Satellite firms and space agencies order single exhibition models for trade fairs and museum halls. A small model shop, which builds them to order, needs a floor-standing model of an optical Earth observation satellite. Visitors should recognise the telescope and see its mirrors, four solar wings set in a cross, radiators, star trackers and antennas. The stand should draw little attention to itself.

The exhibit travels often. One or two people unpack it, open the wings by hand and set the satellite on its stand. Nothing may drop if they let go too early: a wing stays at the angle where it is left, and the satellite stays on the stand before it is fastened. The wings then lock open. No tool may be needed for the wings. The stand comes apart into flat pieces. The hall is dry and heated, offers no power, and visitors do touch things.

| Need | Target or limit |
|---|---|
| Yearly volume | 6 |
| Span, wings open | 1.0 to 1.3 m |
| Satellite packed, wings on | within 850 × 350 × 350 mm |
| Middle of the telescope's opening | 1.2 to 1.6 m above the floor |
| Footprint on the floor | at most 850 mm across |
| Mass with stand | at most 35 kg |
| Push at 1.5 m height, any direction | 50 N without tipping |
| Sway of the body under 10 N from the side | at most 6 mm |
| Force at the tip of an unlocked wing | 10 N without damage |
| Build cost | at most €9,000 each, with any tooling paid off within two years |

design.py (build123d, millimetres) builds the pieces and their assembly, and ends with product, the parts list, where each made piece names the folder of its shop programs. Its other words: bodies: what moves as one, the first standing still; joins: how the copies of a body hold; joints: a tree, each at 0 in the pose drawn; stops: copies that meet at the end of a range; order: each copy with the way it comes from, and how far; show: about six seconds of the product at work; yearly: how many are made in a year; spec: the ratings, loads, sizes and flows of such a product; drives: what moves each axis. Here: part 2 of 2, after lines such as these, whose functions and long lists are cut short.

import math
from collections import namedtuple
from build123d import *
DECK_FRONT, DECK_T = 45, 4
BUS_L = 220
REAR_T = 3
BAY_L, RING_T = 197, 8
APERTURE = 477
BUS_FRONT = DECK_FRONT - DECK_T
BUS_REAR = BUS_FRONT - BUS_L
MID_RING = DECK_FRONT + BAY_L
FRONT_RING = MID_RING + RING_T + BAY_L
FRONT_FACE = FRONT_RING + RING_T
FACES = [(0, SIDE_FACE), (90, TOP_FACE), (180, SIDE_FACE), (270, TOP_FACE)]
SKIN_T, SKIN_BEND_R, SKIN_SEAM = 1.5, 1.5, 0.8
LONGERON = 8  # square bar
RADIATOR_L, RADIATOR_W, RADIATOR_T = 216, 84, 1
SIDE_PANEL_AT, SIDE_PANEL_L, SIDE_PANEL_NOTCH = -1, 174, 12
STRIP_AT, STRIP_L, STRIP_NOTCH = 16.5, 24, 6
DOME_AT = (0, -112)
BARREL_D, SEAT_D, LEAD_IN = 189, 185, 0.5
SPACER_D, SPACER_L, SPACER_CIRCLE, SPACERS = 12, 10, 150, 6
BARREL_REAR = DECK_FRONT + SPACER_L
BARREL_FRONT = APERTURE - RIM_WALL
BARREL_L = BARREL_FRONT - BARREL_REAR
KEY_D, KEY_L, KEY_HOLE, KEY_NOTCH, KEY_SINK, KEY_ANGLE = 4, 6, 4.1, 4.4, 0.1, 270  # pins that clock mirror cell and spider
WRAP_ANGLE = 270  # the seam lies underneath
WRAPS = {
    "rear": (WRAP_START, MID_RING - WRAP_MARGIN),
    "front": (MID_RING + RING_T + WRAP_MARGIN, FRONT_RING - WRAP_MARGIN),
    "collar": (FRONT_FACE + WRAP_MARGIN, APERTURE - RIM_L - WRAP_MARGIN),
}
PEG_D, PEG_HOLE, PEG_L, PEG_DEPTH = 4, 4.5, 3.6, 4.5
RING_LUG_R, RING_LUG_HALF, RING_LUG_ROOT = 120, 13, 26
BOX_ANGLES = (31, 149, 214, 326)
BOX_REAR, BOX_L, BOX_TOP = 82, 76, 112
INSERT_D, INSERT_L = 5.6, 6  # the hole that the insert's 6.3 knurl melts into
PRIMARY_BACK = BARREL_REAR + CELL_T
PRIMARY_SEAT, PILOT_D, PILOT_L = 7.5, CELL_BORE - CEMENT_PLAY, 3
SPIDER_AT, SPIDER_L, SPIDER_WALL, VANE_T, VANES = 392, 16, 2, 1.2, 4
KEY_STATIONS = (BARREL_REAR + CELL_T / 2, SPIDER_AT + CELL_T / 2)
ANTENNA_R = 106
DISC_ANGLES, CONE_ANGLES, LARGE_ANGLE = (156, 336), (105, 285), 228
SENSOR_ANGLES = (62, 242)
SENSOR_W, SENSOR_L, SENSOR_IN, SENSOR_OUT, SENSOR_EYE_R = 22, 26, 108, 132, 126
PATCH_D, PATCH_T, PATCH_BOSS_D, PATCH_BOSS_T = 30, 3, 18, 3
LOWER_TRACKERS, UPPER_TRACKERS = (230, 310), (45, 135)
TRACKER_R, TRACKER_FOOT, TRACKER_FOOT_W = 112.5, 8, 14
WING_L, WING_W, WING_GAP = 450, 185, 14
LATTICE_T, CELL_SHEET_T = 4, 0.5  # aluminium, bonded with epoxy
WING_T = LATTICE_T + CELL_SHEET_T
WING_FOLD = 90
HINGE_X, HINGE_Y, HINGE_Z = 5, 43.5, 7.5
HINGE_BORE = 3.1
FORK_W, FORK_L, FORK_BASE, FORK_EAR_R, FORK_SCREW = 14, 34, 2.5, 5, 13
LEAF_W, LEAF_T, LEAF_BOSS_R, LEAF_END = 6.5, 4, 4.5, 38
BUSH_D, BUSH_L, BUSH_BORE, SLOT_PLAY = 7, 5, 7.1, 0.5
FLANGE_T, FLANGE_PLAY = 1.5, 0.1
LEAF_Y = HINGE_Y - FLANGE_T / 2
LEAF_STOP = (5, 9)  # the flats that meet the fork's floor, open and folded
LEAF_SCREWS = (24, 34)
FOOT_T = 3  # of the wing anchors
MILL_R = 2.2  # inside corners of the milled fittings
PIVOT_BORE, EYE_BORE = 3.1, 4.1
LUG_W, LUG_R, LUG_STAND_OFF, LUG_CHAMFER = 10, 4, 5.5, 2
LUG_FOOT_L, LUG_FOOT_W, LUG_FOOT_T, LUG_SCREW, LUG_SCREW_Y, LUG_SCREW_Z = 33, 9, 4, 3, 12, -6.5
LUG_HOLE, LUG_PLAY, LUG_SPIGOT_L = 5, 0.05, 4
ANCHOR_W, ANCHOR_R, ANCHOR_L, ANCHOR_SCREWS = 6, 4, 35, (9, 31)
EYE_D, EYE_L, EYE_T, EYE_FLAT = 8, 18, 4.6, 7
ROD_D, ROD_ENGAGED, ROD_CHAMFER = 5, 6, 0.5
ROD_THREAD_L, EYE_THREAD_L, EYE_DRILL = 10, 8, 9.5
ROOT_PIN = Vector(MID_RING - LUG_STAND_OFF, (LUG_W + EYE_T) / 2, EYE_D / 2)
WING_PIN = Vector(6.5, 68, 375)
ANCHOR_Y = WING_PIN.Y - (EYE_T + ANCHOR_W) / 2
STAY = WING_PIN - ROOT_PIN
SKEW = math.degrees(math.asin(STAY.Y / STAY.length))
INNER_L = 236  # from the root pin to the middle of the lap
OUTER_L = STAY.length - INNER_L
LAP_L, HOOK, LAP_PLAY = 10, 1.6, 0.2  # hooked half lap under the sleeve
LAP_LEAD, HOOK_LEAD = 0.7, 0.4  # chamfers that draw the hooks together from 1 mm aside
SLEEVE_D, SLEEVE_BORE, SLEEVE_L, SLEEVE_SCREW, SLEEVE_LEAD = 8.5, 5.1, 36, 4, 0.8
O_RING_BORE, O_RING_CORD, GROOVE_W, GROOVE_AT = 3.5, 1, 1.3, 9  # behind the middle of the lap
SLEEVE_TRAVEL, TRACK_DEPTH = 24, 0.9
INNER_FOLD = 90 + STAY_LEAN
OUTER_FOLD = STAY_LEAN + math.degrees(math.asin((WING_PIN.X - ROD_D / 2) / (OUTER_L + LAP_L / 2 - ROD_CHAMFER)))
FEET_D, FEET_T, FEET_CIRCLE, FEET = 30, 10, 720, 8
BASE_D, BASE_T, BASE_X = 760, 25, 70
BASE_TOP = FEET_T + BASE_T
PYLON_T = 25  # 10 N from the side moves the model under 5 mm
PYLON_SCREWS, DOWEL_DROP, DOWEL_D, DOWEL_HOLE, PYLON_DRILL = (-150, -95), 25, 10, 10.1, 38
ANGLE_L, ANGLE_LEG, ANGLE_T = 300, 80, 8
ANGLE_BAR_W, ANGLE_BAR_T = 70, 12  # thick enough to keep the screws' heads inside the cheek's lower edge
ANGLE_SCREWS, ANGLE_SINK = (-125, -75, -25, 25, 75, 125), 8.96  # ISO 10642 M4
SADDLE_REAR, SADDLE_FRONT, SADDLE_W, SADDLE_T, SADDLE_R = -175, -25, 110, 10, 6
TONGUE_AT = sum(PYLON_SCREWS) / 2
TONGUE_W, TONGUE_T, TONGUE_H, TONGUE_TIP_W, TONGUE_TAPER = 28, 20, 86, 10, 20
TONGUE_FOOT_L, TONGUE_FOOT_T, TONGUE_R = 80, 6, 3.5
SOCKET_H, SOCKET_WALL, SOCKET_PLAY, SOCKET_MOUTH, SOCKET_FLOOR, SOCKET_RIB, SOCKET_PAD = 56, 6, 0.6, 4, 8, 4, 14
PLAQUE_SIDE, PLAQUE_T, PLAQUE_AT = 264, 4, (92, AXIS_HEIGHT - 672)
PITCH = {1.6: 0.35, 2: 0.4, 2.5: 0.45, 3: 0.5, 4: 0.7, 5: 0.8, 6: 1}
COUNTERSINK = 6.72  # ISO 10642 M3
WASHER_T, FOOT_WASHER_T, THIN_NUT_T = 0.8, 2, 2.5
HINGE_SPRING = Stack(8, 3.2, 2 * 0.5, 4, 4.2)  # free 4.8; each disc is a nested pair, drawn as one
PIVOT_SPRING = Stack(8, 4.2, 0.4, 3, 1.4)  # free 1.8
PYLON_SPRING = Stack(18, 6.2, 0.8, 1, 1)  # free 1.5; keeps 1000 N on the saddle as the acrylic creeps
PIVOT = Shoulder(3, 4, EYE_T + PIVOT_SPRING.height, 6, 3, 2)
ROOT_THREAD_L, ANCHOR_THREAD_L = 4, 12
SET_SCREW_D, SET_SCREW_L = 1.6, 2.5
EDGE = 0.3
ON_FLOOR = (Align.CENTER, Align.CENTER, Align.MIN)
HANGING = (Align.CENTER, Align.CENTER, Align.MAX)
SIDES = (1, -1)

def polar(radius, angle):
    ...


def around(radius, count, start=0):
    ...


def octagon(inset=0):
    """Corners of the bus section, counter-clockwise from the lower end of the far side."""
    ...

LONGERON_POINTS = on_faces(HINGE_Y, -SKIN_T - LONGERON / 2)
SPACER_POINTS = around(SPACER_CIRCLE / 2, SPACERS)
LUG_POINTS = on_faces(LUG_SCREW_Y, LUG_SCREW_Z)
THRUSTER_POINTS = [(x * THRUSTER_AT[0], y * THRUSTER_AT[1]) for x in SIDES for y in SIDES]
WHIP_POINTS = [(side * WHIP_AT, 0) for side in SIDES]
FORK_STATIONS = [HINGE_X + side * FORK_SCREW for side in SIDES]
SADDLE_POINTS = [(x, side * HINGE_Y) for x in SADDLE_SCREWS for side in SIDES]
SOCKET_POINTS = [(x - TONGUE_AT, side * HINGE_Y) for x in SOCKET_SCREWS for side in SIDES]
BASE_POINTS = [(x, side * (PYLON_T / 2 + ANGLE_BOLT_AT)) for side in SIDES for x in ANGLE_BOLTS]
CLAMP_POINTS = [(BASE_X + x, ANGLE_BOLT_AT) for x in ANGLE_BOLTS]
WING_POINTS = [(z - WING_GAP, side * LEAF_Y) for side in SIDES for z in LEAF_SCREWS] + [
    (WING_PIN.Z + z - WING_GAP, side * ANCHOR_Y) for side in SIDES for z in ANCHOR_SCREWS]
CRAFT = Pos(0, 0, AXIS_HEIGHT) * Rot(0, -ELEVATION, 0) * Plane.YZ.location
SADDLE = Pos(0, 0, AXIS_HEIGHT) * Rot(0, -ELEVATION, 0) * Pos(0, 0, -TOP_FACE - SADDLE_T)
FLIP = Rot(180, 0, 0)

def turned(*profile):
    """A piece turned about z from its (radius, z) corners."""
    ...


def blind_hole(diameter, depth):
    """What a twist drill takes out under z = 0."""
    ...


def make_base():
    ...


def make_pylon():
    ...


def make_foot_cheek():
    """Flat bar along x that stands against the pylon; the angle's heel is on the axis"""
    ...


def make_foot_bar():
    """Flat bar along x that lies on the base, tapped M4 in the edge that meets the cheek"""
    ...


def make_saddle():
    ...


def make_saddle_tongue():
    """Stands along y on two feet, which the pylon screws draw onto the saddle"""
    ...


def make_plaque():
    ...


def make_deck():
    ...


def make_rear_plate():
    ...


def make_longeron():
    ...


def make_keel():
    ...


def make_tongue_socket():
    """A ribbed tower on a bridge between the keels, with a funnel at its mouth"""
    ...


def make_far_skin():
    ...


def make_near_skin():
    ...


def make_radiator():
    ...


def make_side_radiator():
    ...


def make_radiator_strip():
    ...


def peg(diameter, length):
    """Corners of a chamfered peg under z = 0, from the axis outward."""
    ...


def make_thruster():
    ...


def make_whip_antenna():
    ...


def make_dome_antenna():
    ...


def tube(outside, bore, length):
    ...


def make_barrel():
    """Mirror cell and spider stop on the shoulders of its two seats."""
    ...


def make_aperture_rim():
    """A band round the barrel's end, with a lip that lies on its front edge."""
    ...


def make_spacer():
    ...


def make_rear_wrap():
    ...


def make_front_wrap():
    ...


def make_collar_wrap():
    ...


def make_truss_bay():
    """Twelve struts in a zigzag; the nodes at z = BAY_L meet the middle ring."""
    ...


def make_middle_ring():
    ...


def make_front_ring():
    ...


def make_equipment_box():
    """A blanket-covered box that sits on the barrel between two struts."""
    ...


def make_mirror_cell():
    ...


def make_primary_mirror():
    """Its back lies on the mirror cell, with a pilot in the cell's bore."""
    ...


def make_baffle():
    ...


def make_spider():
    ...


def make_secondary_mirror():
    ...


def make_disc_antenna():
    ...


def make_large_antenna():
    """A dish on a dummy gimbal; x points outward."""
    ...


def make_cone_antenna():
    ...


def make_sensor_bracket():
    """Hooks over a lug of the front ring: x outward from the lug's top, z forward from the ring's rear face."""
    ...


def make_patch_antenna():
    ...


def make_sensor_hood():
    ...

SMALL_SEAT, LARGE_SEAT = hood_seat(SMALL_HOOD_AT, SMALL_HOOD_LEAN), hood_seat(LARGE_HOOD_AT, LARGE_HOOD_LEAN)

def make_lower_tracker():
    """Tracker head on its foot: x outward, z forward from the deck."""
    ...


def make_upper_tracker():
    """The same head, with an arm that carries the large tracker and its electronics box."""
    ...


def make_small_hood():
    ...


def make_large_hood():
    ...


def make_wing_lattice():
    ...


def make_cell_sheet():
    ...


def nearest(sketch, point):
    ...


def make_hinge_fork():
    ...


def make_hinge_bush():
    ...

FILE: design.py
def leaf_outline():
    drop, (near, far) = HINGE_Z - FORK_BASE, LEAF_STOP
    back, front, end = -HINGE_X, LEAF_T - HINGE_X, LEAF_END - HINGE_Z
    heel, throat = (back, LEAF_BOSS_R - 1), (front, far + LEAF_T)
    with BuildSketch() as outline:
        with BuildLine():
            Polyline((LEAF_BOSS_R, 0), (drop, near), (drop, far), throat, (front, end), (back, end), heel,
                     (-far, -drop / 2), (-far, -drop), (-near, -drop), (0, -LEAF_BOSS_R))
            RadiusArc((0, -LEAF_BOSS_R), (LEAF_BOSS_R, 0), -LEAF_BOSS_R)
        make_face()
        fillet([nearest(outline, heel), nearest(outline, throat)], MILL_R)
    return outline.sketch


def make_hinge_leaf():
    with BuildPart() as leaf:
        extrude(leaf_outline(), amount=LEAF_W / 2, both=True)
        Hole(HINGE_BORE / 2)
        with Locations(*[Plane((0, z - HINGE_Z, 0), z_dir=(1, 0, 0)) for z in LEAF_SCREWS]):  # M2
            Hole(2 / 2)
    return leaf.part


def anchor_outline():
    """A round boss about the pin, on a foot that runs toward the wing's tip."""
    under, top = -WING_PIN.X, FOOT_T - WING_PIN.X
    with BuildSketch() as outline:
        with BuildLine():
            Polyline((0, ANCHOR_R), (top, ANCHOR_R), (top, ANCHOR_L), (under, ANCHOR_L), (under, -ANCHOR_R), (0, -ANCHOR_R))
            ThreePointArc((0, -ANCHOR_R), (ANCHOR_R, 0), (0, ANCHOR_R))
        make_face()
        fillet(nearest(outline, (top, ANCHOR_R)), MILL_R)
    return outline.sketch


def make_wing_anchor():
    with BuildPart() as anchor:
        extrude(anchor_outline(), amount=ANCHOR_W / 2, both=True)
        Hole(PIVOT_BORE / 2)
        with Locations(*[Plane((0, y, 0), z_dir=(1, 0, 0)) for y in ANCHOR_SCREWS]):  # M2
            Hole(2 / 2)
    return anchor.part


LUG_ROW = ROOT_PIN.Z - LUG_SCREW_Z  # from the pin inward to the spigots


def lug_outline():
    """The boss about the pin, with a gusset to the inner edge of the foot; the ring's face is at x = -LUG_STAND_OFF."""
    seat = -LUG_STAND_OFF
    toe = Vector(seat + LUG_FOOT_T, LUG_ROW + LUG_FOOT_W / 2)
    tangent = polar(LUG_R, math.degrees(math.atan2(toe.Y, toe.X) - math.acos(LUG_R / toe.length)))
    with BuildSketch() as outline:
        with BuildLine():
            Polyline(tangent, toe, (seat, toe.Y), (seat, LUG_CHAMFER - LUG_R), (seat + LUG_CHAMFER, -LUG_R), (0, -LUG_R))
            ThreePointArc((0, -LUG_R), (LUG_R, 0), tangent)
        make_face()
    return outline.sketch


def make_root_lug():
    spigot = turned(*peg(LUG_HOLE - LUG_PLAY, LUG_SPIGOT_L), (0, 0))
    with BuildPart() as lug:
        extrude(lug_outline(), amount=LUG_W / 2, both=True)
        with Locations((LUG_FOOT_T / 2 - LUG_STAND_OFF, LUG_ROW, 0)):
            Box(LUG_FOOT_T, LUG_FOOT_W, LUG_FOOT_L)
        Hole(PIVOT.thread / 2)
        with Locations(*[Plane((-LUG_STAND_OFF, LUG_ROW, side * LUG_SCREW_Y), z_dir=(1, 0, 0)) for side in SIDES]):
            add(spigot)
            Hole(LUG_SCREW / 2)
    return lug.part


# ================================================================ Stays

def make_stay_eye():
    """Tapped M5 along z; the blade and its pin are slanted by the spread of the stays."""
    radius, tap_hole = EYE_D / 2, blind_hole(ROD_D - PITCH[ROD_D], EYE_DRILL)
    with BuildPart() as eye:
        with BuildSketch(Plane.XZ):
            with BuildLine():
                Polyline((radius, 0), (radius, EYE_L), (0, EYE_L), (0, -radius))
                RadiusArc((0, -radius), (radius, 0), -radius)
            make_face()
        revolve(axis=Axis.Z)
        with Locations((0, 0, EYE_L)):
            add(tap_hole, mode=Mode.SUBTRACT)
            Hole(ROD_D / 2, EYE_THREAD_L)
        with Locations(*[Rot(SKEW, 0, 0) * Pos(0, side * (EYE_T + EYE_D) / 2, EYE_FLAT) for side in SIDES]):
            Box(2 * EYE_D, EYE_D, EYE_L, align=HANGING, mode=Mode.SUBTRACT)
        with Locations(Rot(SKEW - 90, 0, 0)):
            Hole(EYE_BORE / 2)
    return eye.part


ROD_START = EYE_L - ROD_ENGAGED
GROOVE = INNER_L - ROD_START - GROOVE_AT
TRACK_END = INNER_L - ROD_START - SLEEVE_L / 2 + SLEEVE_SCREW + SET_SCREW_D / 2
TRACK = (TRACK_END - SLEEVE_TRAVEL - SET_SCREW_D, TRACK_END, ROD_D / 2 - TRACK_DEPTH)


def rod_flats(reach):
    """(from, to, height over the axis) of the lap's recess and hook; the last ends at the rod's tip."""
    middle = reach - ROD_START
    return [(middle - LAP_L / 2, middle + LAP_PLAY / 2, -(HOOK + LAP_PLAY) / 2),
            (middle + LAP_PLAY / 2, middle + LAP_L / 2 - LAP_PLAY, (HOOK - LAP_PLAY) / 2)]


def lap_leads(flats):
    """(z, height, size, way to the open side) of the chamfers on the lap's shoulder, hook and tip."""
    (shoulder, hook, _), (_, tip, top) = flats[-2:]
    return [(shoulder, ROD_D / 2, LAP_LEAD, 1), (hook, top, HOOK_LEAD, -1), (tip, top, LAP_LEAD, 1)]


def rod(flats, groove=None):
    """Threaded M5 from z = 0, with the hooked lap at its tip."""
    length, radius = flats[-1][1], ROD_D / 2
    with BuildPart() as piece:
        add(turned((0, 0), (radius - ROD_CHAMFER, 0), (radius, ROD_CHAMFER),
                   (radius, length - ROD_CHAMFER), (radius - ROD_CHAMFER, length), (0, length)))
        for start, end, height in flats:
            with Locations((height, 0, start)):
                Box(ROD_D, 2 * ROD_D, end - start, align=(Align.MIN, Align.CENTER, Align.MIN), mode=Mode.SUBTRACT)
        with BuildSketch(Plane.XZ):
            for z, height, size, side in lap_leads(flats):
                Polygon((height - size, z), (height + size, z - 2 * side * size), (height + size, z), align=None)
        extrude(amount=ROD_D, both=True, mode=Mode.SUBTRACT)
        if groove:
            with BuildSketch(Plane.XY.offset(groove)):
                Circle(ROD_D)
                Circle(O_RING_BORE / 2, mode=Mode.SUBTRACT)
            extrude(amount=GROOVE_W / 2, both=True, mode=Mode.SUBTRACT)
    return piece.part


INNER_FLATS, OUTER_FLATS = [TRACK, *rod_flats(INNER_L)], rod_flats(OUTER_L)


def make_inner_rod():
    return rod(INNER_FLATS, GROOVE)


def make_outer_rod():
    return rod(OUTER_FLATS)


def make_lock_sleeve():
    with BuildPart() as sleeve:
        add(tube(SLEEVE_D, SLEEVE_BORE, SLEEVE_L))
        chamfer(sleeve.edges().filter_by(GeomType.CIRCLE).group_by(SortBy.RADIUS)[0], SLEEVE_LEAD)
        chamfer(sleeve.edges().filter_by(GeomType.CIRCLE).group_by(SortBy.RADIUS)[-1], EDGE)
        with Locations(Plane((SLEEVE_D / 2, 0, SLEEVE_SCREW), z_dir=(1, 0, 0))):  # M1.6
            Hole(SET_SCREW_D / 2, SLEEVE_D / 2)
    return sleeve.part


# ================================================================ Bought parts

def screw(d, length, head, key):
    """A screw from the (radius, z) corners of its head, with a socket of that key size."""
    top = head[-1][1]
    with BuildPart() as piece:
        add(turned((0, -length), (d * 0.38, -length), (d / 2, d * 0.12 - length), *head, (0, top)))
        with BuildSketch(Plane.XY.offset(top)):
            RegularPolygon(key / 2, 6, major_radius=False)
        extrude(amount=-key * 0.6, mode=Mode.SUBTRACT)
    return piece.part


def cap_screw(d, length):
    head, key = {3: (5.5, 2.5), 4: (7, 3), 6: (10, 5)}[d]
    return screw(d, length, [(d / 2, 0), (head / 2, 0), (head / 2, d * 0.9), (head / 2 - d * 0.1, d)], key)


def shoulder_screw(size, thread_l):
    """Its shoulder seats at z = 0."""
    top = size.length + size.head_h
    return screw(size.thread, thread_l, [(size.thread / 2, 0), (size.d / 2, 0), (size.d / 2, size.length), (size.head_d / 2, size.length),
                                         (size.head_d / 2, top - EDGE), (size.head_d / 2 - EDGE, top)], size.key)


def foot_bolt(length):
    return screw(8, length, [(4, 0), (7, 0), (7, 0.7), (6.3, 1.8), (3, 4.4)], 5)


def make_frame_screw():
    return screw(3, 10, [(3 / 2, (3 - COUNTERSINK) / 2), (COUNTERSINK / 2, 0)], 2)


def make_cheek_screw():
    return screw(4, 20, [(4 / 2, (4 - ANGLE_SINK) / 2), (ANGLE_SINK / 2, 0)], 2.5)


def make_fork_screw():
    return screw(2.5, 8, [(1.25, 0), (2.35, 0), (2.35, 0.2), (2.15, 0.55), (0.95, 1.4)], 1.5)


def make_lug_screw():
    return screw(LUG_SCREW, 12, [(1.5, 0), (2.85, 0), (2.85, 0.25), (2.6, 0.66), (1.2, 1.65)], 2)


def pan_screw(d, length):
    head, height = {2: (4, 1.6), 3: (5.6, 2.4)}[d]
    with BuildPart() as piece:
        add(turned((0, -length), (d * 0.38, -length), (d / 2, d * 0.12 - length), (d / 2, 0),
                   (head / 2, 0), (head / 2, height * 0.45), (head * 0.3, height), (0, height)))
        with Locations(*[Pos(0, 0, height) * Rot(0, 0, turn) for turn in (0, 90)]):
            Box(d, d / 4, d * 0.45, align=HANGING, mode=Mode.SUBTRACT)
    return piece.part


def make_set_screw():
    return screw(SET_SCREW_D, SET_SCREW_L, [(SET_SCREW_D / 2, 0)], 0.7)


def lock_nut(d):
    flats, steel, height = {3: (5.5, 2.4, 4), 8: (13, 6.8, 9.2)}[d]
    with BuildPart() as nut:
        with BuildSketch():
            RegularPolygon(flats / 2, 6, major_radius=False)
        extrude(amount=steel)
        with Locations((0, 0, steel)):
            Cone(flats * 0.47, flats * 0.4, height - steel, align=ON_FLOOR)
        Hole(d / 2)
    return nut.part


def make_rod_nut():
    with BuildPart() as nut:
        with BuildSketch():
            RegularPolygon(8 / 2, 6, major_radius=False)
        extrude(amount=THIN_NUT_T)
        Hole(ROD_D / 2)
    return nut.part


def disc_springs(stack):
    """Discs that meet rim to rim and bore to bore; the top one bears on the screw's head with its bore."""
    bore, rim, rise, land = stack.bore / 2, stack.d / 2, stack.height / stack.discs, 0.2
    disc = turned((bore, rise - stack.t), (rim - land, 0), (rim, 0), (rim, stack.t), (bore + land, rise), (bore, rise))
    with BuildPart() as springs:
        with Locations(*[Pos(0, 0, stack.height - k * rise) * (FLIP if k % 2 else Pos(0, 0, -rise)) for k in range(stack.discs)]):
            add(disc)
    return springs.part


def make_o_ring():
    with BuildPart() as ring:
        Torus((O_RING_BORE + O_RING_CORD) / 2, O_RING_CORD / 2)
    return ring.part


def make_key_pin():
    with BuildPart() as pin:
        Cylinder(KEY_D / 2, KEY_L, align=ON_FLOOR)
        chamfer(pin.edges().filter_by(GeomType.CIRCLE), EDGE)
    return pin.part


def make_cross_dowel():
    with BuildPart() as dowel:
        Cylinder(DOWEL_D / 2, PYLON_T, rotation=(90, 0, 0))
        Hole(6 / 2)
    return dowel.part


def make_insert():
    with BuildPart() as insert:
        Cylinder(INSERT_D / 2, INSERT_L, align=HANGING)
        Hole(4 / 2)
    return insert.part


def make_rubber_foot():
    return turned((0, -FEET_T), (FEET_D * 0.42, -FEET_T), (FEET_D / 2, 0), (0, 0))


# ================================================================ Places

def at(station, angle=0, radius=0):
    return CRAFT * Rot(0, 0, angle) * Pos(radius, 0, station)


def along_y(point, side=1):
    """At that point of a wing's frame, with z along the hinge, toward that side."""
    return Pos(point.X, side * point.Y, point.Z) * Rot(-90 * side, 0, 0)


def stay_frame(pin, side, way):
    """At a pin: z along the stay, x toward the open side of that half's lap."""
    run = Vector(STAY.X, side * STAY.Y, STAY.Z) * way
    return Plane((pin.X, side * pin.Y, pin.Z), x_dir=Vector(-STAY.Z, 0, STAY.X) * way, z_dir=run).location


def eye_frame(pin, side, way):
    run = Vector(STAY.X, side * STAY.Y, STAY.Z) * way
    return Plane((pin.X, side * pin.Y, pin.Z), x_dir=Vector(0, side * way, 0).cross(run), z_dir=run).location


WINGS = [at(0, angle, face) * Plane((0, 0, 0), x_dir=(0, 0, 1), z_dir=(1, 0, 0)).location for angle, face in FACES]
PAIRS = [(wing, side) for wing in WINGS for side in SIDES]
FITTING = Rot(90, 0, 0)
PLATE = Pos(0, 0, WING_GAP) * Rot(0, -90, 0)
INNER = [wing * stay_frame(ROOT_PIN, side, 1) for wing, side in PAIRS]
OUTER = [wing * stay_frame(WING_PIN, side, -1) for wing, side in PAIRS]
SLEEVES = [stay * Pos(0, 0, INNER_L - SLEEVE_L / 2) for stay in INNER]
BARS = [wing * Pos(BUS_REAR, side * HINGE_Y, -SKIN_T - LONGERON / 2) for wing, side in PAIRS]
SLANTS = [at((BUS_FRONT + BUS_REAR - RADIATOR_L) / 2) * Plane(((a[0] + b[0]) / 2, (a[1] + b[1]) / 2, 0), x_dir=(0, 0, 1), z_dir=(b[1] - a[1], a[0] - b[0], 0)).location
          for a, b in zip(octagon()[1::2], (octagon() + octagon())[2::2])]
REAR = at(BUS_REAR - REAR_T)
SENSORS = [at(FRONT_RING, angle, RING_LUG_R) for angle in SENSOR_ANGLES]
UPPER = [at(DECK_FRONT, angle, TRACKER_R) for angle in UPPER_TRACKERS]
LOWER = [at(DECK_FRONT, angle, TRACKER_R) for angle in LOWER_TRACKERS]
WING_SEATS = [wing * PLATE * Pos(*point, WING_T) for wing in WINGS for point in WING_POINTS]
FORKS = [wing * Pos(HINGE_X, side * HINGE_Y, HINGE_Z) * Rot(0, 0, 90 + 90 * side) * FITTING for wing, side in PAIRS]
BUSH_END = (LEAF_W - FLANGE_T) / 2 + BUSH_L
ROOT_PIVOTS = [wing * along_y(ROOT_PIN, side) * Pos(0, 0, -EYE_T / 2) for wing, side in PAIRS]
WING_PIVOTS = [wing * along_y(WING_PIN, side) * Pos(0, 0, -EYE_T / 2) for wing, side in PAIRS]
LUG_SEATS = [at(MID_RING + RING_T) * Pos(point) for point in LUG_POINTS]
PYLON_SEATS = [SADDLE * Pos(x, 0, SADDLE_T + TONGUE_FOOT_T) for x in PYLON_SCREWS]
SOCKET = SADDLE * Pos(TONGUE_AT, 0, SADDLE_T + SKIN_T + LONGERON)
SOCKET_SEATS = [SOCKET * Pos(*point, SOCKET_FLOOR) for point in SOCKET_POINTS]
BASE_BOLTS = [Pos(BASE_X + x, y, FEET_T) * FLIP for x, y in BASE_POINTS]
CLAMP_BOLTS = [Pos(x, -PYLON_T / 2 - ANGLE_T, BASE_TOP + z) * Rot(90, 0, 0) for x, z in CLAMP_POINTS]
FOOT_ANGLES = [Pos(BASE_X, 0, BASE_TOP) * Rot(0, 0, turn) * Pos(0, PYLON_T / 2, 0) for turn in (0, 180)]
CHEEK_SEATS = [place * Pos(x, 0, ANGLE_BAR_T / 2) * Rot(90, 0, 0) for place in FOOT_ANGLES for x in ANGLE_SCREWS]
FOOT_NUTS = [place * FLIP * Pos(0, 0, BASE_T + ANGLE_BAR_T) for place in BASE_BOLTS] + [
    place * FLIP * Pos(0, 0, PYLON_T + 2 * ANGLE_T) for place in CLAMP_BOLTS]
FEET_POINTS = [(BASE_X + x, y, FEET_T) for x, y in around(FEET_CIRCLE / 2, FEET, 180 / FEET)]


def copies(piece, places):
    return [place * piece for place in places]


if __name__ == "__main__":
    eye, frame_screw = make_stay_eye(), make_frame_screw()
    assembly = Compound(children=[
        Pos(BASE_X, 0, FEET_T) * make_base(),  # Base-1
        *copies(make_rubber_foot(), [Pos(point) for point in FEET_POINTS]),  # Rubber foot
        *copies(make_foot_cheek(), FOOT_ANGLES),  # Foot cheek
        *copies(make_foot_bar(), FOOT_ANGLES),  # Foot bar
        *copies(make_cheek_screw(), CHEEK_SEATS),  # Cheek screw
        *copies(tube(24, 8.4, FOOT_WASHER_T), BASE_BOLTS + CLAMP_BOLTS + FOOT_NUTS),  # Foot washer
        *copies(foot_bolt(55), [place * Pos(0, 0, FOOT_WASHER_T) for place in BASE_BOLTS]),  # Base bolt
        *copies(foot_bolt(60), [place * Pos(0, 0, FOOT_WASHER_T) for place in CLAMP_BOLTS]),  # Clamp bolt
        *copies(lock_nut(8), [place * Pos(0, 0, FOOT_WASHER_T) for place in FOOT_NUTS]),  # Foot nut
        Pos(0, PYLON_T / 2, BASE_TOP) * Rot(90, 0, 0) * make_pylon(),  # Pylon-1
        Pos(PLAQUE_AT[0], -PYLON_T / 2, PLAQUE_AT[1]) * Rot(90, 0, 0) * make_plaque(),  # Plaque-1
        *copies(make_cross_dowel(), [SADDLE * Pos(x, 0, -DOWEL_DROP) for x in PYLON_SCREWS]),  # Cross dowel
        SADDLE * make_saddle(),  # Saddle-1
        SADDLE * Pos(TONGUE_AT, 0, SADDLE_T) * FITTING * make_saddle_tongue(),  # Saddle tongue-1
        *copies(disc_springs(PYLON_SPRING), PYLON_SEATS),  # Pylon spring
        *copies(cap_screw(6, 50), [place * Pos(0, 0, PYLON_SPRING.height) for place in PYLON_SEATS]),  # Pylon screw
        *copies(tube(9, 4.3, WASHER_T), [SADDLE * Pos(point) * FLIP for point in SADDLE_POINTS]),  # Saddle washer
        *copies(cap_screw(4, 20), [SADDLE * Pos(*point, -WASHER_T) * FLIP for point in SADDLE_POINTS]),  # Saddle screw
        at(BUS_FRONT) * make_deck(),  # Deck-1
        *copies(make_longeron(), BARS[:6]),  # Longeron
        *copies(make_keel(), BARS[6:]),  # Keel
        SOCKET * make_tongue_socket(),  # Tongue socket-1
        *copies(tube(9, 4.3, WASHER_T), SOCKET_SEATS),  # Socket washer
        *copies(cap_screw(4, 16), [place * Pos(0, 0, WASHER_T) for place in SOCKET_SEATS]),  # Socket screw
        *copies(frame_screw, [at(DECK_FRONT) * Pos(point) for point in LONGERON_POINTS]),  # Frame screw
        at(BUS_REAR) * make_far_skin(),  # Far skin-1
        at(BUS_REAR) * make_near_skin(),  # Near skin-1
        *copies(make_radiator(), SLANTS),  # Radiator
        *copies(make_side_radiator(), [wing * Pos(SIDE_PANEL_AT, 0, 0) * Rot(0, 0, 180) for wing in WINGS[::2]]),  # Side radiator
        *copies(make_radiator_strip(), [wing * Pos(STRIP_AT, 0, 0) for wing in WINGS]),  # Radiator strip
        at(BUS_REAR) * FLIP * make_rear_plate(),  # Rear plate-1
        *copies(frame_screw, [REAR * Pos(point) * FLIP for point in LONGERON_POINTS]),  # Frame screw
        *copies(make_thruster(), [REAR * Pos(point) * FLIP for point in THRUSTER_POINTS]),  # Thruster
        *copies(make_whip_antenna(), [REAR * Pos(point) * FLIP for point in WHIP_POINTS]),  # Whip antenna
        *copies(pan_screw(3, 8), [at(BUS_REAR) * Pos(point) for point in WHIP_POINTS]),  # Whip screw
        REAR * Pos(DOME_AT) * FLIP * make_dome_antenna(),  # Dome antenna-1
        *copies(make_spacer(), [at(DECK_FRONT) * Pos(point) for point in SPACER_POINTS]),  # Spacer
        *copies(cap_screw(4, 20), [at(BUS_FRONT) * Pos(point) * FLIP for point in SPACER_POINTS]),  # Cell screw
        at(BARREL_REAR) * make_mirror_cell(),  # Mirror cell-1
        *copies(make_insert(), [at(BARREL_REAR) * Pos(point) * FLIP for point in SPACER_POINTS]),  # Insert
        at(PRIMARY_BACK) * make_primary_mirror(),  # Primary mirror-1
        at(PRIMARY_BACK + PRIMARY_SEAT) * make_baffle(),  # Baffle-1
        at(SPIDER_AT) * make_spider(),  # Spider-1
        at(SPIDER_AT) * FLIP * make_secondary_mirror(),  # Secondary mirror-1
        at(BARREL_REAR) * make_barrel(),  # Barrel-1
        at(BARREL_FRONT) * make_aperture_rim(),  # Aperture rim-1
        *copies(make_key_pin(), [at(station, KEY_ANGLE, BARREL_D / 2 - KEY_SINK) * Rot(0, -90, 0) for station in KEY_STATIONS]),  # Key pin
        at(WRAPS["rear"][0], WRAP_ANGLE) * make_rear_wrap(),  # Rear wrap-1
        at(WRAPS["front"][0], WRAP_ANGLE) * make_front_wrap(),  # Front wrap-1
        at(WRAPS["collar"][0], WRAP_ANGLE) * make_collar_wrap(),  # Collar wrap-1
        *copies(make_truss_bay(), [at(DECK_FRONT), at(FRONT_RING) * FLIP]),  # Truss bay
        at(MID_RING) * make_middle_ring(),  # Middle ring-1
        at(FRONT_RING) * make_front_ring(),  # Front ring-1
        *copies(make_equipment_box(), [at(BOX_REAR, angle) for angle in BOX_ANGLES]),  # Equipment box
        *copies(make_disc_antenna(), [at(FRONT_FACE, angle, ANTENNA_R) for angle in DISC_ANGLES]),  # Disc antenna
        *copies(make_cone_antenna(), [at(FRONT_FACE, angle, ANTENNA_R) for angle in CONE_ANGLES]),  # Cone antenna
        at(FRONT_FACE, LARGE_ANGLE, ANTENNA_R) * make_large_antenna(),  # Large antenna-1
        *copies(make_sensor_bracket(), SENSORS),  # Sensor bracket
        *copies(make_patch_antenna(), [place * Pos(SENSOR_OUT - RING_LUG_R, 0, -PATCH_D / 2) * Rot(0, 90, 0) for place in SENSORS]),  # Patch antenna
        *copies(make_sensor_hood(), [place * Pos(SENSOR_EYE_R - RING_LUG_R, 0, RING_T / 2) for place in SENSORS]),  # Sensor hood
        *copies(make_upper_tracker(), UPPER),  # Upper tracker
        *copies(make_lower_tracker(), LOWER),  # Lower tracker
        *copies(make_small_hood(), [place * SMALL_SEAT for place in UPPER + LOWER]),  # Small hood
        *copies(make_large_hood(), [place * LARGE_SEAT for place in UPPER]),  # Large hood
        *copies(make_hinge_fork(), FORKS),  # Hinge fork
        *copies(make_fork_screw(), [wing * Pos(x, side * HINGE_Y, FORK_BASE) for wing, side in PAIRS for x in FORK_STATIONS]),  # Fork screw
        *copies(make_hinge_bush(), [fork * Pos(0, 0, BUSH_END - BUSH_L / 2) for fork in FORKS]),  # Hinge bush
        *copies(disc_springs(HINGE_SPRING), [fork * Pos(0, 0, BUSH_END) for fork in FORKS]),  # Spring washer
        *copies(cap_screw(3, 25), [fork * Pos(0, 0, BUSH_END + HINGE_SPRING.height) for fork in FORKS]),  # Hinge bolt
        *copies(lock_nut(3), [fork * FLIP * Pos(0, 0, FORK_W / 2) for fork in FORKS]),  # Hinge nut
        *copies(make_wing_lattice(), [wing * PLATE for wing in WINGS]),  # Wing lattice
        *copies(make_cell_sheet(), [wing * PLATE * Pos(0, 0, LATTICE_T) for wing in WINGS]),  # Cell sheet
        *copies(make_hinge_leaf(), [wing * Pos(HINGE_X, side * LEAF_Y, HINGE_Z) * FITTING for wing, side in PAIRS]),  # Hinge leaf
        *copies(make_wing_anchor(), [wing * Pos(WING_PIN.X, side * ANCHOR_Y, WING_PIN.Z) * FITTING for wing, side in PAIRS]),  # Wing anchor
        *copies(pan_screw(2, 8), WING_SEATS),  # Wing screw
        *copies(make_root_lug(), [wing * Pos(ROOT_PIN.X, 0, ROOT_PIN.Z) * FITTING * Rot(0, 0, 180) for wing in WINGS]),  # Root lug
        *copies(tube(9, 3.2, WASHER_T), LUG_SEATS),  # Lug washer
        *copies(make_lug_screw(), [place * Pos(0, 0, WASHER_T) for place in LUG_SEATS]),  # Lug screw
        *copies(eye, [wing * eye_frame(ROOT_PIN, side, 1) for wing, side in PAIRS]),  # Stay eye
        *copies(eye, [wing * eye_frame(WING_PIN, side, -1) for wing, side in PAIRS]),  # Stay eye
        *copies(make_inner_rod(), [stay * Pos(0, 0, ROD_START) for stay in INNER]),  # Inner rod
        *copies(make_outer_rod(), [stay * Pos(0, 0, ROD_START) for stay in OUTER]),  # Outer rod
        *copies(make_rod_nut(), [stay * Pos(0, 0, EYE_L) for stay in INNER + OUTER]),  # Rod nut
        *copies(make_o_ring(), [stay * Pos(0, 0, ROD_START + GROOVE) for stay in INNER]),  # O-ring
        *copies(make_lock_sleeve(), SLEEVES),  # Lock sleeve
        *copies(make_set_screw(), [place * Pos(SLEEVE_D / 2, 0, SLEEVE_SCREW) * Rot(0, 90, 0) for place in SLEEVES]),  # Set screw
        *copies(disc_springs(PIVOT_SPRING), [place * Pos(0, 0, EYE_T) for place in ROOT_PIVOTS + WING_PIVOTS]),  # Pivot spring
        *copies(shoulder_screw(PIVOT, ROOT_THREAD_L), ROOT_PIVOTS),  # Root bolt
        *copies(shoulder_screw(PIVOT, ANCHOR_THREAD_L), WING_PIVOTS),  # Anchor bolt
        *copies(lock_nut(PIVOT.thread), [place * FLIP * Pos(0, 0, ANCHOR_W) for place in WING_PIVOTS]),  # Pivot nut
    ])


# ================================================================ Product

def names(piece, *numbers):
    return [f"{piece}-{n}" for n in numbers]


def every(piece, count, first=1):
    return names(piece, *range(first, first + count))


def spot(place):
    return list(place.position)


def way(place, x, y, z):
    return list((place * Pos(x, y, z)).position - place.position)


def put(copies_, direction, travel):
    return {"put": copies_, "from": direction, "travel": travel}


def made(name, material, finish):
    return name, {"folder": name.lower().replace(" ", "_"), "material": material, "finish": finish}


def bought(name, material, finish, grams, *threads):
    return {"bought": name, "material": material, "finish": finish, "grams": grams, **({"threads": list(threads)} if threads else {})}


def thread(male, d, start, end):
    return {"male": male, "d": d, "pitch": PITCH[d], "from": [0, 0, start], "to": [0, 0, end]}


ALUMINIUM, BRASS = "aluminium 6061-T6", "brass C360"
BRONZE, BLACK, PALE, GOLD = "#a8824c paint", "#16161a paint", "#d8d8d6 paint", "#e0b818 plastic"
PIECES = dict([
    *[made(name, "acrylic", "clear") for name in ("Base", "Pylon", "Plaque", "Saddle")],
    made("Deck", ALUMINIUM, BRONZE),
    *[made(name, ALUMINIUM, "aluminium") for name in ("Foot cheek", "Foot bar", "Longeron", "Keel")],
    *[made(name, "aluminium 5052-H32", BRONZE) for name in ("Far skin", "Near skin")],
    made("Radiator", "acrylic", "#ececf0 plastic"),
    *[made(name, "acrylic", "#4a4448 plastic") for name in ("Side radiator", "Radiator strip")],
    made("Rear plate", "ABS", BRONZE),
    *[made(name, ALUMINIUM, PALE) for name in ("Thruster", "Whip antenna", "Patch antenna", "Disc antenna")],
    *[made(name, "resin", PALE) for name in ("Dome antenna", "Cone antenna", "Large antenna")],
    *[made(name, "resin", "#a9aca2 paint") for name in ("Upper tracker", "Lower tracker")],
    *[made(name, ALUMINIUM, "black anodised") for name in ("Spacer", "Baffle", "Small hood", "Large hood", "Sensor hood")],
    made("Mirror cell", "ABS", "black plastic"),
    made("Primary mirror", "acrylic", "#c8ccd2 paint"),
    made("Secondary mirror", ALUMINIUM, "aluminium"),
    *[made(name, "PA12", BLACK) for name in ("Spider", "Truss bay")],
    made("Barrel", "acrylic", BLACK),
    *[made(name, "PET", GOLD) for name in ("Rear wrap", "Front wrap", "Collar wrap")],
    *[made(name, "acrylic", BRONZE) for name in ("Middle ring", "Front ring")],
    made("Equipment box", "resin", "#e0b818 paint"),
    made("Sensor bracket", "resin", BRONZE),
    made("Wing lattice", ALUMINIUM, "#242428 paint"),
    made("Cell sheet", "aluminium 5052-H32", "#0c0c12 paint"),
    made("Hinge fork", ALUMINIUM, "#a8824c anodised"),
    *[made(name, ALUMINIUM, BRONZE) for name in ("Root lug", "Saddle tongue")],
    *[made(name, ALUMINIUM, "black anodised") for name in ("Hinge bush", "Wing anchor")],
    *[made(name, "steel C45", "blackened steel") for name in ("Inner rod", "Outer rod")],
    *[made(name, BRASS, "blackened brass") for name in ("Hinge leaf", "Stay eye", "Lock sleeve")],
    made("Tongue socket", "PA12", "white plastic"),
    made("Aperture rim", ALUMINIUM, BRONZE),
])
BOUGHT = {
    "Rubber foot": "FOOT 30x10", "Cheek screw": "ISO10642 M4x20", "Base bolt": "ISO7380 M8x55", "Clamp bolt": "ISO7380 M8x60", "Foot nut": "ISO7040 M8",
    "Pylon screw": "ISO4762 M6x50", "Saddle washer": "ISO7089 M4", "Saddle screw": "ISO4762 M4x20",
    "Socket washer": "ISO7089 M4", "Socket screw": "ISO4762 M4x16",
    "Frame screw": "ISO10642 M3x10", "Cell screw": "ISO4762 M4x20", "Key pin": "ISO2338 4x6", "Fork screw": "ISO7380 M2.5x8",
    "Hinge bolt": "ISO4762 M3x25", "Hinge nut": "ISO10511 M3", "Wing screw": "ISO7045 M2x8", "Lug screw": "ISO7380 M3x12",
    "Set screw": "ISO4026 M1.6x2.5", "O-ring": "ORING 3.5x1", "Rod nut": "ISO4035 M5", "Pivot nut": "ISO10511 M3", "Whip screw": "ISO7045 M3x8",
}

PIECES |= {name: {"bought": standard} for name, standard in BOUGHT.items()}
for name in ("Cheek screw", "Base bolt", "Clamp bolt", "Pylon screw", "Saddle screw", "Frame screw", "Fork screw", "Hinge bolt", "Set screw"):
    PIECES[name]["finish"] = "stainless steel"
for name in ("Rod nut", "Key pin"):
    PIECES[name]["finish"] = "blackened steel"
PIECES["Rubber foot"]["finish"] = "clear"  # self-adhesive bumpers
PIECES["Lug screw"]["finish"] = BRONZE  # with a nylon patch to DIN 267-28; heads and washers are touched in with the ring's paint
SPRING_STEEL, ZINC_STEEL, STAINLESS = ("spring steel", "blackened steel"), ("steel", "zinc steel"), ("stainless steel", "stainless steel")
PIECES |= {
    "Foot washer": bought("large washer ISO 7093 M8, 8.4 x 24 x 2", *ZINC_STEEL, 6.2),
    "Lug washer": bought("large washer ISO 7093 M3, 3.2 x 9 x 0.8", "steel", BRONZE, 0.35),
    "Pylon spring": bought("disc spring washer 18 x 6.2 x 0.8, free height 1.5", *SPRING_STEEL, 1.4),
    "Spring washer": bought("disc spring washers to DIN 2093, 8 x 3.2 x 0.5, pack of 4 nested pairs in series, free height 4.8", *SPRING_STEEL, 1.33),
    "Pivot spring": bought("disc spring washers DIN 2093 A8, 8 x 4.2 x 0.4, pack of 3 in series, free height 1.8", *SPRING_STEEL, 0.34),
    "Cross dowel": bought("cross dowel M6, 10 x 25", *ZINC_STEEL, 13, thread(False, 6, -DOWEL_D / 2, DOWEL_D / 2)),
    "Insert": bought("knurled heat-set insert M4 x 6, for a 5.6 hole", "brass", "brass", 0.7, thread(False, 4, 0, -INSERT_L)),
    "Root bolt": bought("shoulder screw M3 x 4, shoulder 4 x 6", *STAINLESS, 1.4, thread(True, PIVOT.thread, 0, -ROOT_THREAD_L)),
    "Anchor bolt": bought("shoulder screw M3 x 12, shoulder 4 x 6", *STAINLESS, 1.8, thread(True, PIVOT.thread, 0, -ANCHOR_THREAD_L)),
}
PIECES["Stay eye"]["threads"] = [thread(False, ROD_D, EYE_L, EYE_L - EYE_THREAD_L)]
for name in ("Inner rod", "Outer rod"):
    PIECES[name]["threads"] = [thread(True, ROD_D, 0, ROD_THREAD_L)]

FORWARD, BACKWARD = way(CRAFT, 0, 0, 1), way(CRAFT, 0, 0, -1)
OVER, UNDER = way(CRAFT, 0, 1, 0), way(CRAFT, 0, -1, 0)
UP, DOWN, NEAR, FAR = [0, 0, 1], [0, 0, -1], [0, -1, 0], [0, 1, 0]
WING_NAMES = ("far wing", "top wing", "near wing", "bottom wing")

bodies, joints, stops = {"craft": ["Base-1"]}, [], []
fork_steps, wing_steps = [], []
unlocked, stays_folded, wings_folded = {}, {}, {}
for k, (wing, label) in enumerate(zip(WINGS, WING_NAMES)):
    pair, outward, pin_way = (2 * k + 1, 2 * k + 2), way(wing, 0, 0, 1), way(wing, 0, 1, 0)
    screws = every("Wing screw", len(WING_POINTS), k * len(WING_POINTS) + 1)
    leaf_screws, anchor_screws = screws[:2 * len(LEAF_SCREWS)], screws[2 * len(LEAF_SCREWS):]
    bodies[label] = [f"Wing lattice-{k + 1}", f"Cell sheet-{k + 1}", *names("Hinge leaf", *pair), *names("Wing anchor", *pair), *screws,
                     *names("Anchor bolt", *pair), *names("Pivot nut", *pair), *every("Pivot spring", 2, pair[0] + 8)]
    hinge = {"name": label, "type": "hinge", "on": "craft", "moves": label, "at": spot(wing * Pos(HINGE_X, 0, HINGE_Z)), "axis": pin_way,
             "range": [0, WING_FOLD], "after": {}, "holds_by": [f"Hinge fork-{pair[0]}", f"Hinge leaf-{pair[0]}"]}
    joints.append(hinge)
    wings_folded[label] = WING_FOLD
    stops += [{"joint": label, "at": end, "between": [f"Hinge leaf-{pair[0]}", f"Hinge fork-{pair[0]}"]} for end in (0, WING_FOLD)]
    fork_steps += [put(names("Hinge fork", *pair), outward, 20), put(every("Fork screw", 4, 4 * k + 1), outward, 20)]
    wing_steps += [{"put": [f"Hinge bush-{n}"], "path": [way(wing, 0, -side * (BUSH_L - FLANGE_T), 0), way(wing, 0, 0, 15)]} for n, side in zip(pair, SIDES)]
    wing_steps += [
        {"group": label, "steps": [{"put": [f"Wing lattice-{k + 1}"]}, put([f"Cell sheet-{k + 1}"], BACKWARD, 20),
                                   put(names("Hinge leaf", *pair), FORWARD, 20), put(leaf_screws, BACKWARD, 20)]},
        put([f"@{label}"], outward, 30)]
    for n, side in zip(pair, SIDES):
        inner, outer, sleeve = f"stay {n} root", f"stay {n} tip", f"stay {n} sleeve"
        stay, out, inboard = INNER[n - 1], way(wing, 0, side, 0), way(wing, 0, -side, 0)
        to_root, to_wing = way(stay, 0, 0, -1), way(stay, 0, 0, 1)
        bodies[inner] = [f"Inner rod-{n}", f"Stay eye-{n}", f"Rod nut-{n}", f"O-ring-{n}"]
        bodies[outer] = [f"Outer rod-{n}", f"Stay eye-{n + 8}", f"Rod nut-{n + 8}"]
        bodies[sleeve] = [f"Lock sleeve-{n}", f"Set screw-{n}"]
        # At 0 the two halves meet; a half whose mate is folded away can swing on past it
        joints += [
            {"name": inner, "type": "hinge", "on": "craft", "moves": inner, "at": spot(stay), "axis": pin_way, "range": [0, INNER_FOLD],
             "after": {sleeve: SLEEVE_TRAVEL}, "holds_by": [f"Pivot spring-{n}", f"Stay eye-{n}"]},
            {"name": outer, "type": "hinge", "on": label, "moves": outer, "at": spot(OUTER[n - 1]), "axis": pin_way, "range": [0, OUTER_FOLD],
             "after": {sleeve: SLEEVE_TRAVEL}, "holds_by": [f"Pivot spring-{n + 8}", f"Stay eye-{n + 8}"]},
            {"name": sleeve, "type": "slide", "on": inner, "moves": sleeve, "at": spot(SLEEVES[n - 1]), "axis": to_root,
             "range": [0, SLEEVE_TRAVEL], "holds_by": [f"O-ring-{n}", f"Lock sleeve-{n}"]}]
        stops += [{"joint": sleeve, "at": end, "between": [f"Set screw-{n}", f"Inner rod-{n}"]} for end in (0, SLEEVE_TRAVEL)]
        stops += [{"joint": inner, "at": INNER_FOLD, "between": [f"Stay eye-{n}", "Middle ring-1"]},
                  {"joint": outer, "at": OUTER_FOLD, "between": [f"Outer rod-{n}", f"Wing lattice-{k + 1}"]}]
        unlocked[sleeve] = SLEEVE_TRAVEL
        stays_folded |= {inner: INNER_FOLD, outer: OUTER_FOLD}
        hinge["after"] |= {sleeve: SLEEVE_TRAVEL, inner: INNER_FOLD, outer: OUTER_FOLD}
        wing_steps += [
            put([f"Spring washer-{n}"], out, 10), put([f"Hinge bolt-{n}"], out, 30), put([f"Hinge nut-{n}"], inboard, 10),
            {"group": f"stay {n}", "steps": [
                {"put": [f"Inner rod-{n}"]}, put([f"O-ring-{n}"], to_wing, 20), put([f"Outer rod-{n}"], way(stay, 1, 0, 0), 10),
                put([f"Lock sleeve-{n}"], to_root, INNER_L + SLEEVE_L), put([f"Set screw-{n}"], way(stay, 1, 0, 0), 10),
                put([f"Rod nut-{n}"], to_root, 15), put([f"Stay eye-{n}"], to_root, 20),
                put([f"Rod nut-{n + 8}"], to_wing, 15), put([f"Stay eye-{n + 8}"], to_wing, 20),
                put([f"Wing anchor-{n}"], inboard, 10), put([f"Pivot spring-{n + 8}"], out, 10),
                put([f"Anchor bolt-{n}"], out, 15), put([f"Pivot nut-{n}"], inboard, 10)]},
            put([f"@stay {n}"], way(stay, -1, 0, 0), 30), put([f"Pivot spring-{n}"], out, 10), put([f"Root bolt-{n}"], out, 15)]
    wing_steps.append(put(anchor_screws, BACKWARD, 20))

detail_steps = [put([f"Equipment box-{n + 1}"], way(at(0, angle), 1, 0, 0), 40) for n, angle in enumerate(BOX_ANGLES)]
for n, place in enumerate(SENSORS, 1):
    detail_steps += [{"put": [f"Sensor bracket-{n}"], "path": [way(place, 0, 0, -PEG_L - 1), way(place, 30, 0, 0)]},
                     put([f"Patch antenna-{n}"], way(place, 1, 0, 0), 10)]
hood_steps = [put([f"Small hood-{n}"], way(place * SMALL_SEAT, 0, 0, 1), 15) for n, place in enumerate(UPPER + LOWER, 1)]
hood_steps += [put([f"Large hood-{n}"], way(place * LARGE_SEAT, 0, 0, 1), 15) for n, place in enumerate(UPPER, 1)]

order = [
    *[{"group": f"foot angle {n}", "steps": [
        {"put": [f"Foot cheek-{n}"]}, put([f"Foot bar-{n}"], off, 20),
        put(every("Cheek screw", len(ANGLE_SCREWS), (n - 1) * len(ANGLE_SCREWS) + 1), back, 25)]}
      for n, off, back in ((1, FAR, NEAR), (2, NEAR, FAR))],
    {"group": "stand", "steps": [
        {"put": ["Base-1"]}, put(every("Rubber foot", FEET), DOWN, 10), put(["Pylon-1"], UP, 20),
        put(["@foot angle 1"], FAR, 20), put(["@foot angle 2"], NEAR, 20),
        put(every("Foot washer", 2, 5), NEAR, 10), put(every("Clamp bolt", 2), NEAR, 70),
        put(every("Foot washer", 2, 11), FAR, 25), put(every("Foot nut", 2, 5), FAR, 25),
        put(every("Foot washer", 4), DOWN, 10), put(every("Base bolt", 4), DOWN, 60),
        put(every("Foot washer", 4, 7), UP, 20), put(every("Foot nut", 4), UP, 20),
        put(["Plaque-1"], NEAR, 20), put(every("Cross dowel", 2), NEAR, 30), put(["Saddle-1"], OVER, 20),
        put(["Saddle tongue-1"], OVER, 10), put(every("Pylon spring", 2), OVER, 10), put(every("Pylon screw", 2), OVER, 60)]},
    {"put": ["@stand"]},
    {"group": "barrel", "steps": [{"put": ["Barrel-1"]}, put(every("Key pin", 2), UNDER, 10)]},
    {"group": "optics", "steps": [
        {"put": ["Mirror cell-1"]}, put(every("Insert", SPACERS), BACKWARD, 15),
        put(["Primary mirror-1"], FORWARD, 20), put(["Baffle-1"], FORWARD, 20), put(["@barrel"], FORWARD, 120), put(["Rear wrap-1"], FORWARD, BARREL_L)]},
    {"group": "middle ring", "steps": [{"put": ["Middle ring-1"]}, put(every("Root lug", 4), BACKWARD, 10),
                                       put(every("Lug washer", 8), FORWARD, 10), put(every("Lug screw", 8), FORWARD, 15)]},
    {"group": "secondary", "steps": [{"put": ["Spider-1"]}, put(["Secondary mirror-1"], BACKWARD, 15)]},
    {"group": "rear plate", "steps": [
        {"put": ["Rear plate-1"]}, put(every("Thruster", 4) + every("Whip antenna", 2) + ["Dome antenna-1"], BACKWARD, 15),
        put(every("Whip screw", 2), FORWARD, 15)]},
    {"group": "body", "steps": [
        {"put": ["Deck-1"]}, put(every("Keel", 2), BACKWARD, 20), put(every("Frame screw", 2, 7), FORWARD, 15),
        put(["Tongue socket-1"], OVER, 20), put(every("Socket washer", 4), OVER, 10), put(every("Socket screw", 4), OVER, 20),
        put(every("Longeron", 6), BACKWARD, 20), put(every("Frame screw", 6), FORWARD, 15),
        put(["Far skin-1"], FAR, 130), put(["Near skin-1"], NEAR, 130), *fork_steps,
        put(every("Spacer", SPACERS), FORWARD, 15), put(["@optics"], FORWARD, 30), put(every("Cell screw", SPACERS), BACKWARD, BUS_L + 30),
        put(["Truss bay-1"], FORWARD, BARREL_L + 30), put(["@middle ring"], FORWARD, APERTURE - MID_RING + 20),
        put(["Front wrap-1"], FORWARD, APERTURE - MID_RING), put(["Truss bay-2"], FORWARD, APERTURE - MID_RING + 10),
        put(["Front ring-1"], FORWARD, 40), put(["Collar wrap-1"], FORWARD, 30), put(["@secondary"], FORWARD, 110),
        put(["Aperture rim-1"], FORWARD, 15),
        put(every("Disc antenna", 2) + every("Cone antenna", 2) + ["Large antenna-1"], FORWARD, 40),
        *[{"put": [name], "path": [way(place, 0, 0, PEG_L + 1), way(place, 40, 0, 0)]}
          for name, place in zip(every("Upper tracker", 2) + every("Lower tracker", 2), UPPER + LOWER)],
        *hood_steps, *detail_steps, put(every("Sensor hood", 2), FORWARD, 30),
        put(["@rear plate"], BACKWARD, 20), put(every("Frame screw", 8, 9), BACKWARD, 15),
        *[put([f"Radiator-{n}"], way(place, 0, 0, 1), 8) for n, place in enumerate(SLANTS, 1)],
        put(["Side radiator-1"], FAR, 20), put(["Side radiator-2"], NEAR, 20),
        *[put([f"Radiator strip-{n}"], way(wing, 0, 0, 1), 20) for n, wing in enumerate(WINGS, 1)]]},
    put(["@body"], OVER, TONGUE_H + 10),
    put(every("Saddle washer", 4), UNDER, 10), put(every("Saddle screw", 4), UNDER, 25),
    *wing_steps,
]

GLUED = [
    (every("Rubber foot", FEET), "Base-1"), (["Plaque-1"], "Pylon-1"),
    (names("Longeron", 1, 2, 3) + ["Keel-2", "Side radiator-1"] + names("Radiator", 1, 4) + names("Radiator strip", 1, 2, 4), "Far skin-1"),
    (names("Longeron", 4, 5, 6) + ["Keel-1", "Side radiator-2"] + names("Radiator", 2, 3) + names("Radiator strip", 2, 3, 4), "Near skin-1"),
    (every("Thruster", 4) + ["Dome antenna-1"], "Rear plate-1"),
    (["Mirror cell-1", "Baffle-1"], "Primary mirror-1"), (every("Key pin", 2), "Barrel-1"),
    (["Mirror cell-1", "Spider-1", "Aperture rim-1", "Rear wrap-1", "Front wrap-1", "Collar wrap-1", "Middle ring-1", "Front ring-1"], "Barrel-1"),
    (["Secondary mirror-1"], "Spider-1"), (every("Equipment box", 4), "Rear wrap-1"),
    (["Truss bay-1"] + every("Upper tracker", 2) + every("Lower tracker", 2), "Deck-1"), (every("Truss bay", 2), "Middle ring-1"),
    (["Truss bay-2", "Large antenna-1"] + every("Disc antenna", 2) + every("Cone antenna", 2) + every("Sensor bracket", 2), "Front ring-1"),
    *[([f"Patch antenna-{n}", f"Sensor hood-{n}"], f"Sensor bracket-{n}") for n in (1, 2)],
    *[([f"Small hood-{n}", f"Large hood-{n}"], f"Upper tracker-{n}") for n in (1, 2)],
    *[([f"Small hood-{n + 2}"], f"Lower tracker-{n}") for n in (1, 2)],
    *[([f"Cell sheet-{n}"], f"Wing lattice-{n}") for n in range(1, 5)],
]

product = {
    "name": "Earth observation satellite, exhibition model",
    "yearly": 6,
    "pieces": PIECES,
    "bodies": bodies,
    "joins": [[piece, host, "glue"] for pieces, host in GLUED for piece in pieces]
    + [[insert, "Mirror cell-1", "press"] for insert in every("Insert", SPACERS)],  # knurled, and set in with heat
    "joints": joints,
    "stops": stops,
    "drives": [],  # every axis is moved by hand
    "order": order,
    "show": [
        {"move": unlocked, "seconds": 0.5},
        {"move": stays_folded, "seconds": 1},
        {"move": wings_folded, "seconds": 1.5},
        {"move": dict.fromkeys(wings_folded, 0), "seconds": 1.8},
        {"move": dict.fromkeys(stays_folded, 0), "seconds": 1},
        {"move": dict.fromkeys(unlocked, 0), "seconds": 0.5},
    ],
    "spec": {
        "grams": 31600,
        "loads": [{"joint": label, "newtons": 10} for label in WING_NAMES],  # at the tip of an unlocked wing; 9 N lifts it against its friction
    },
}
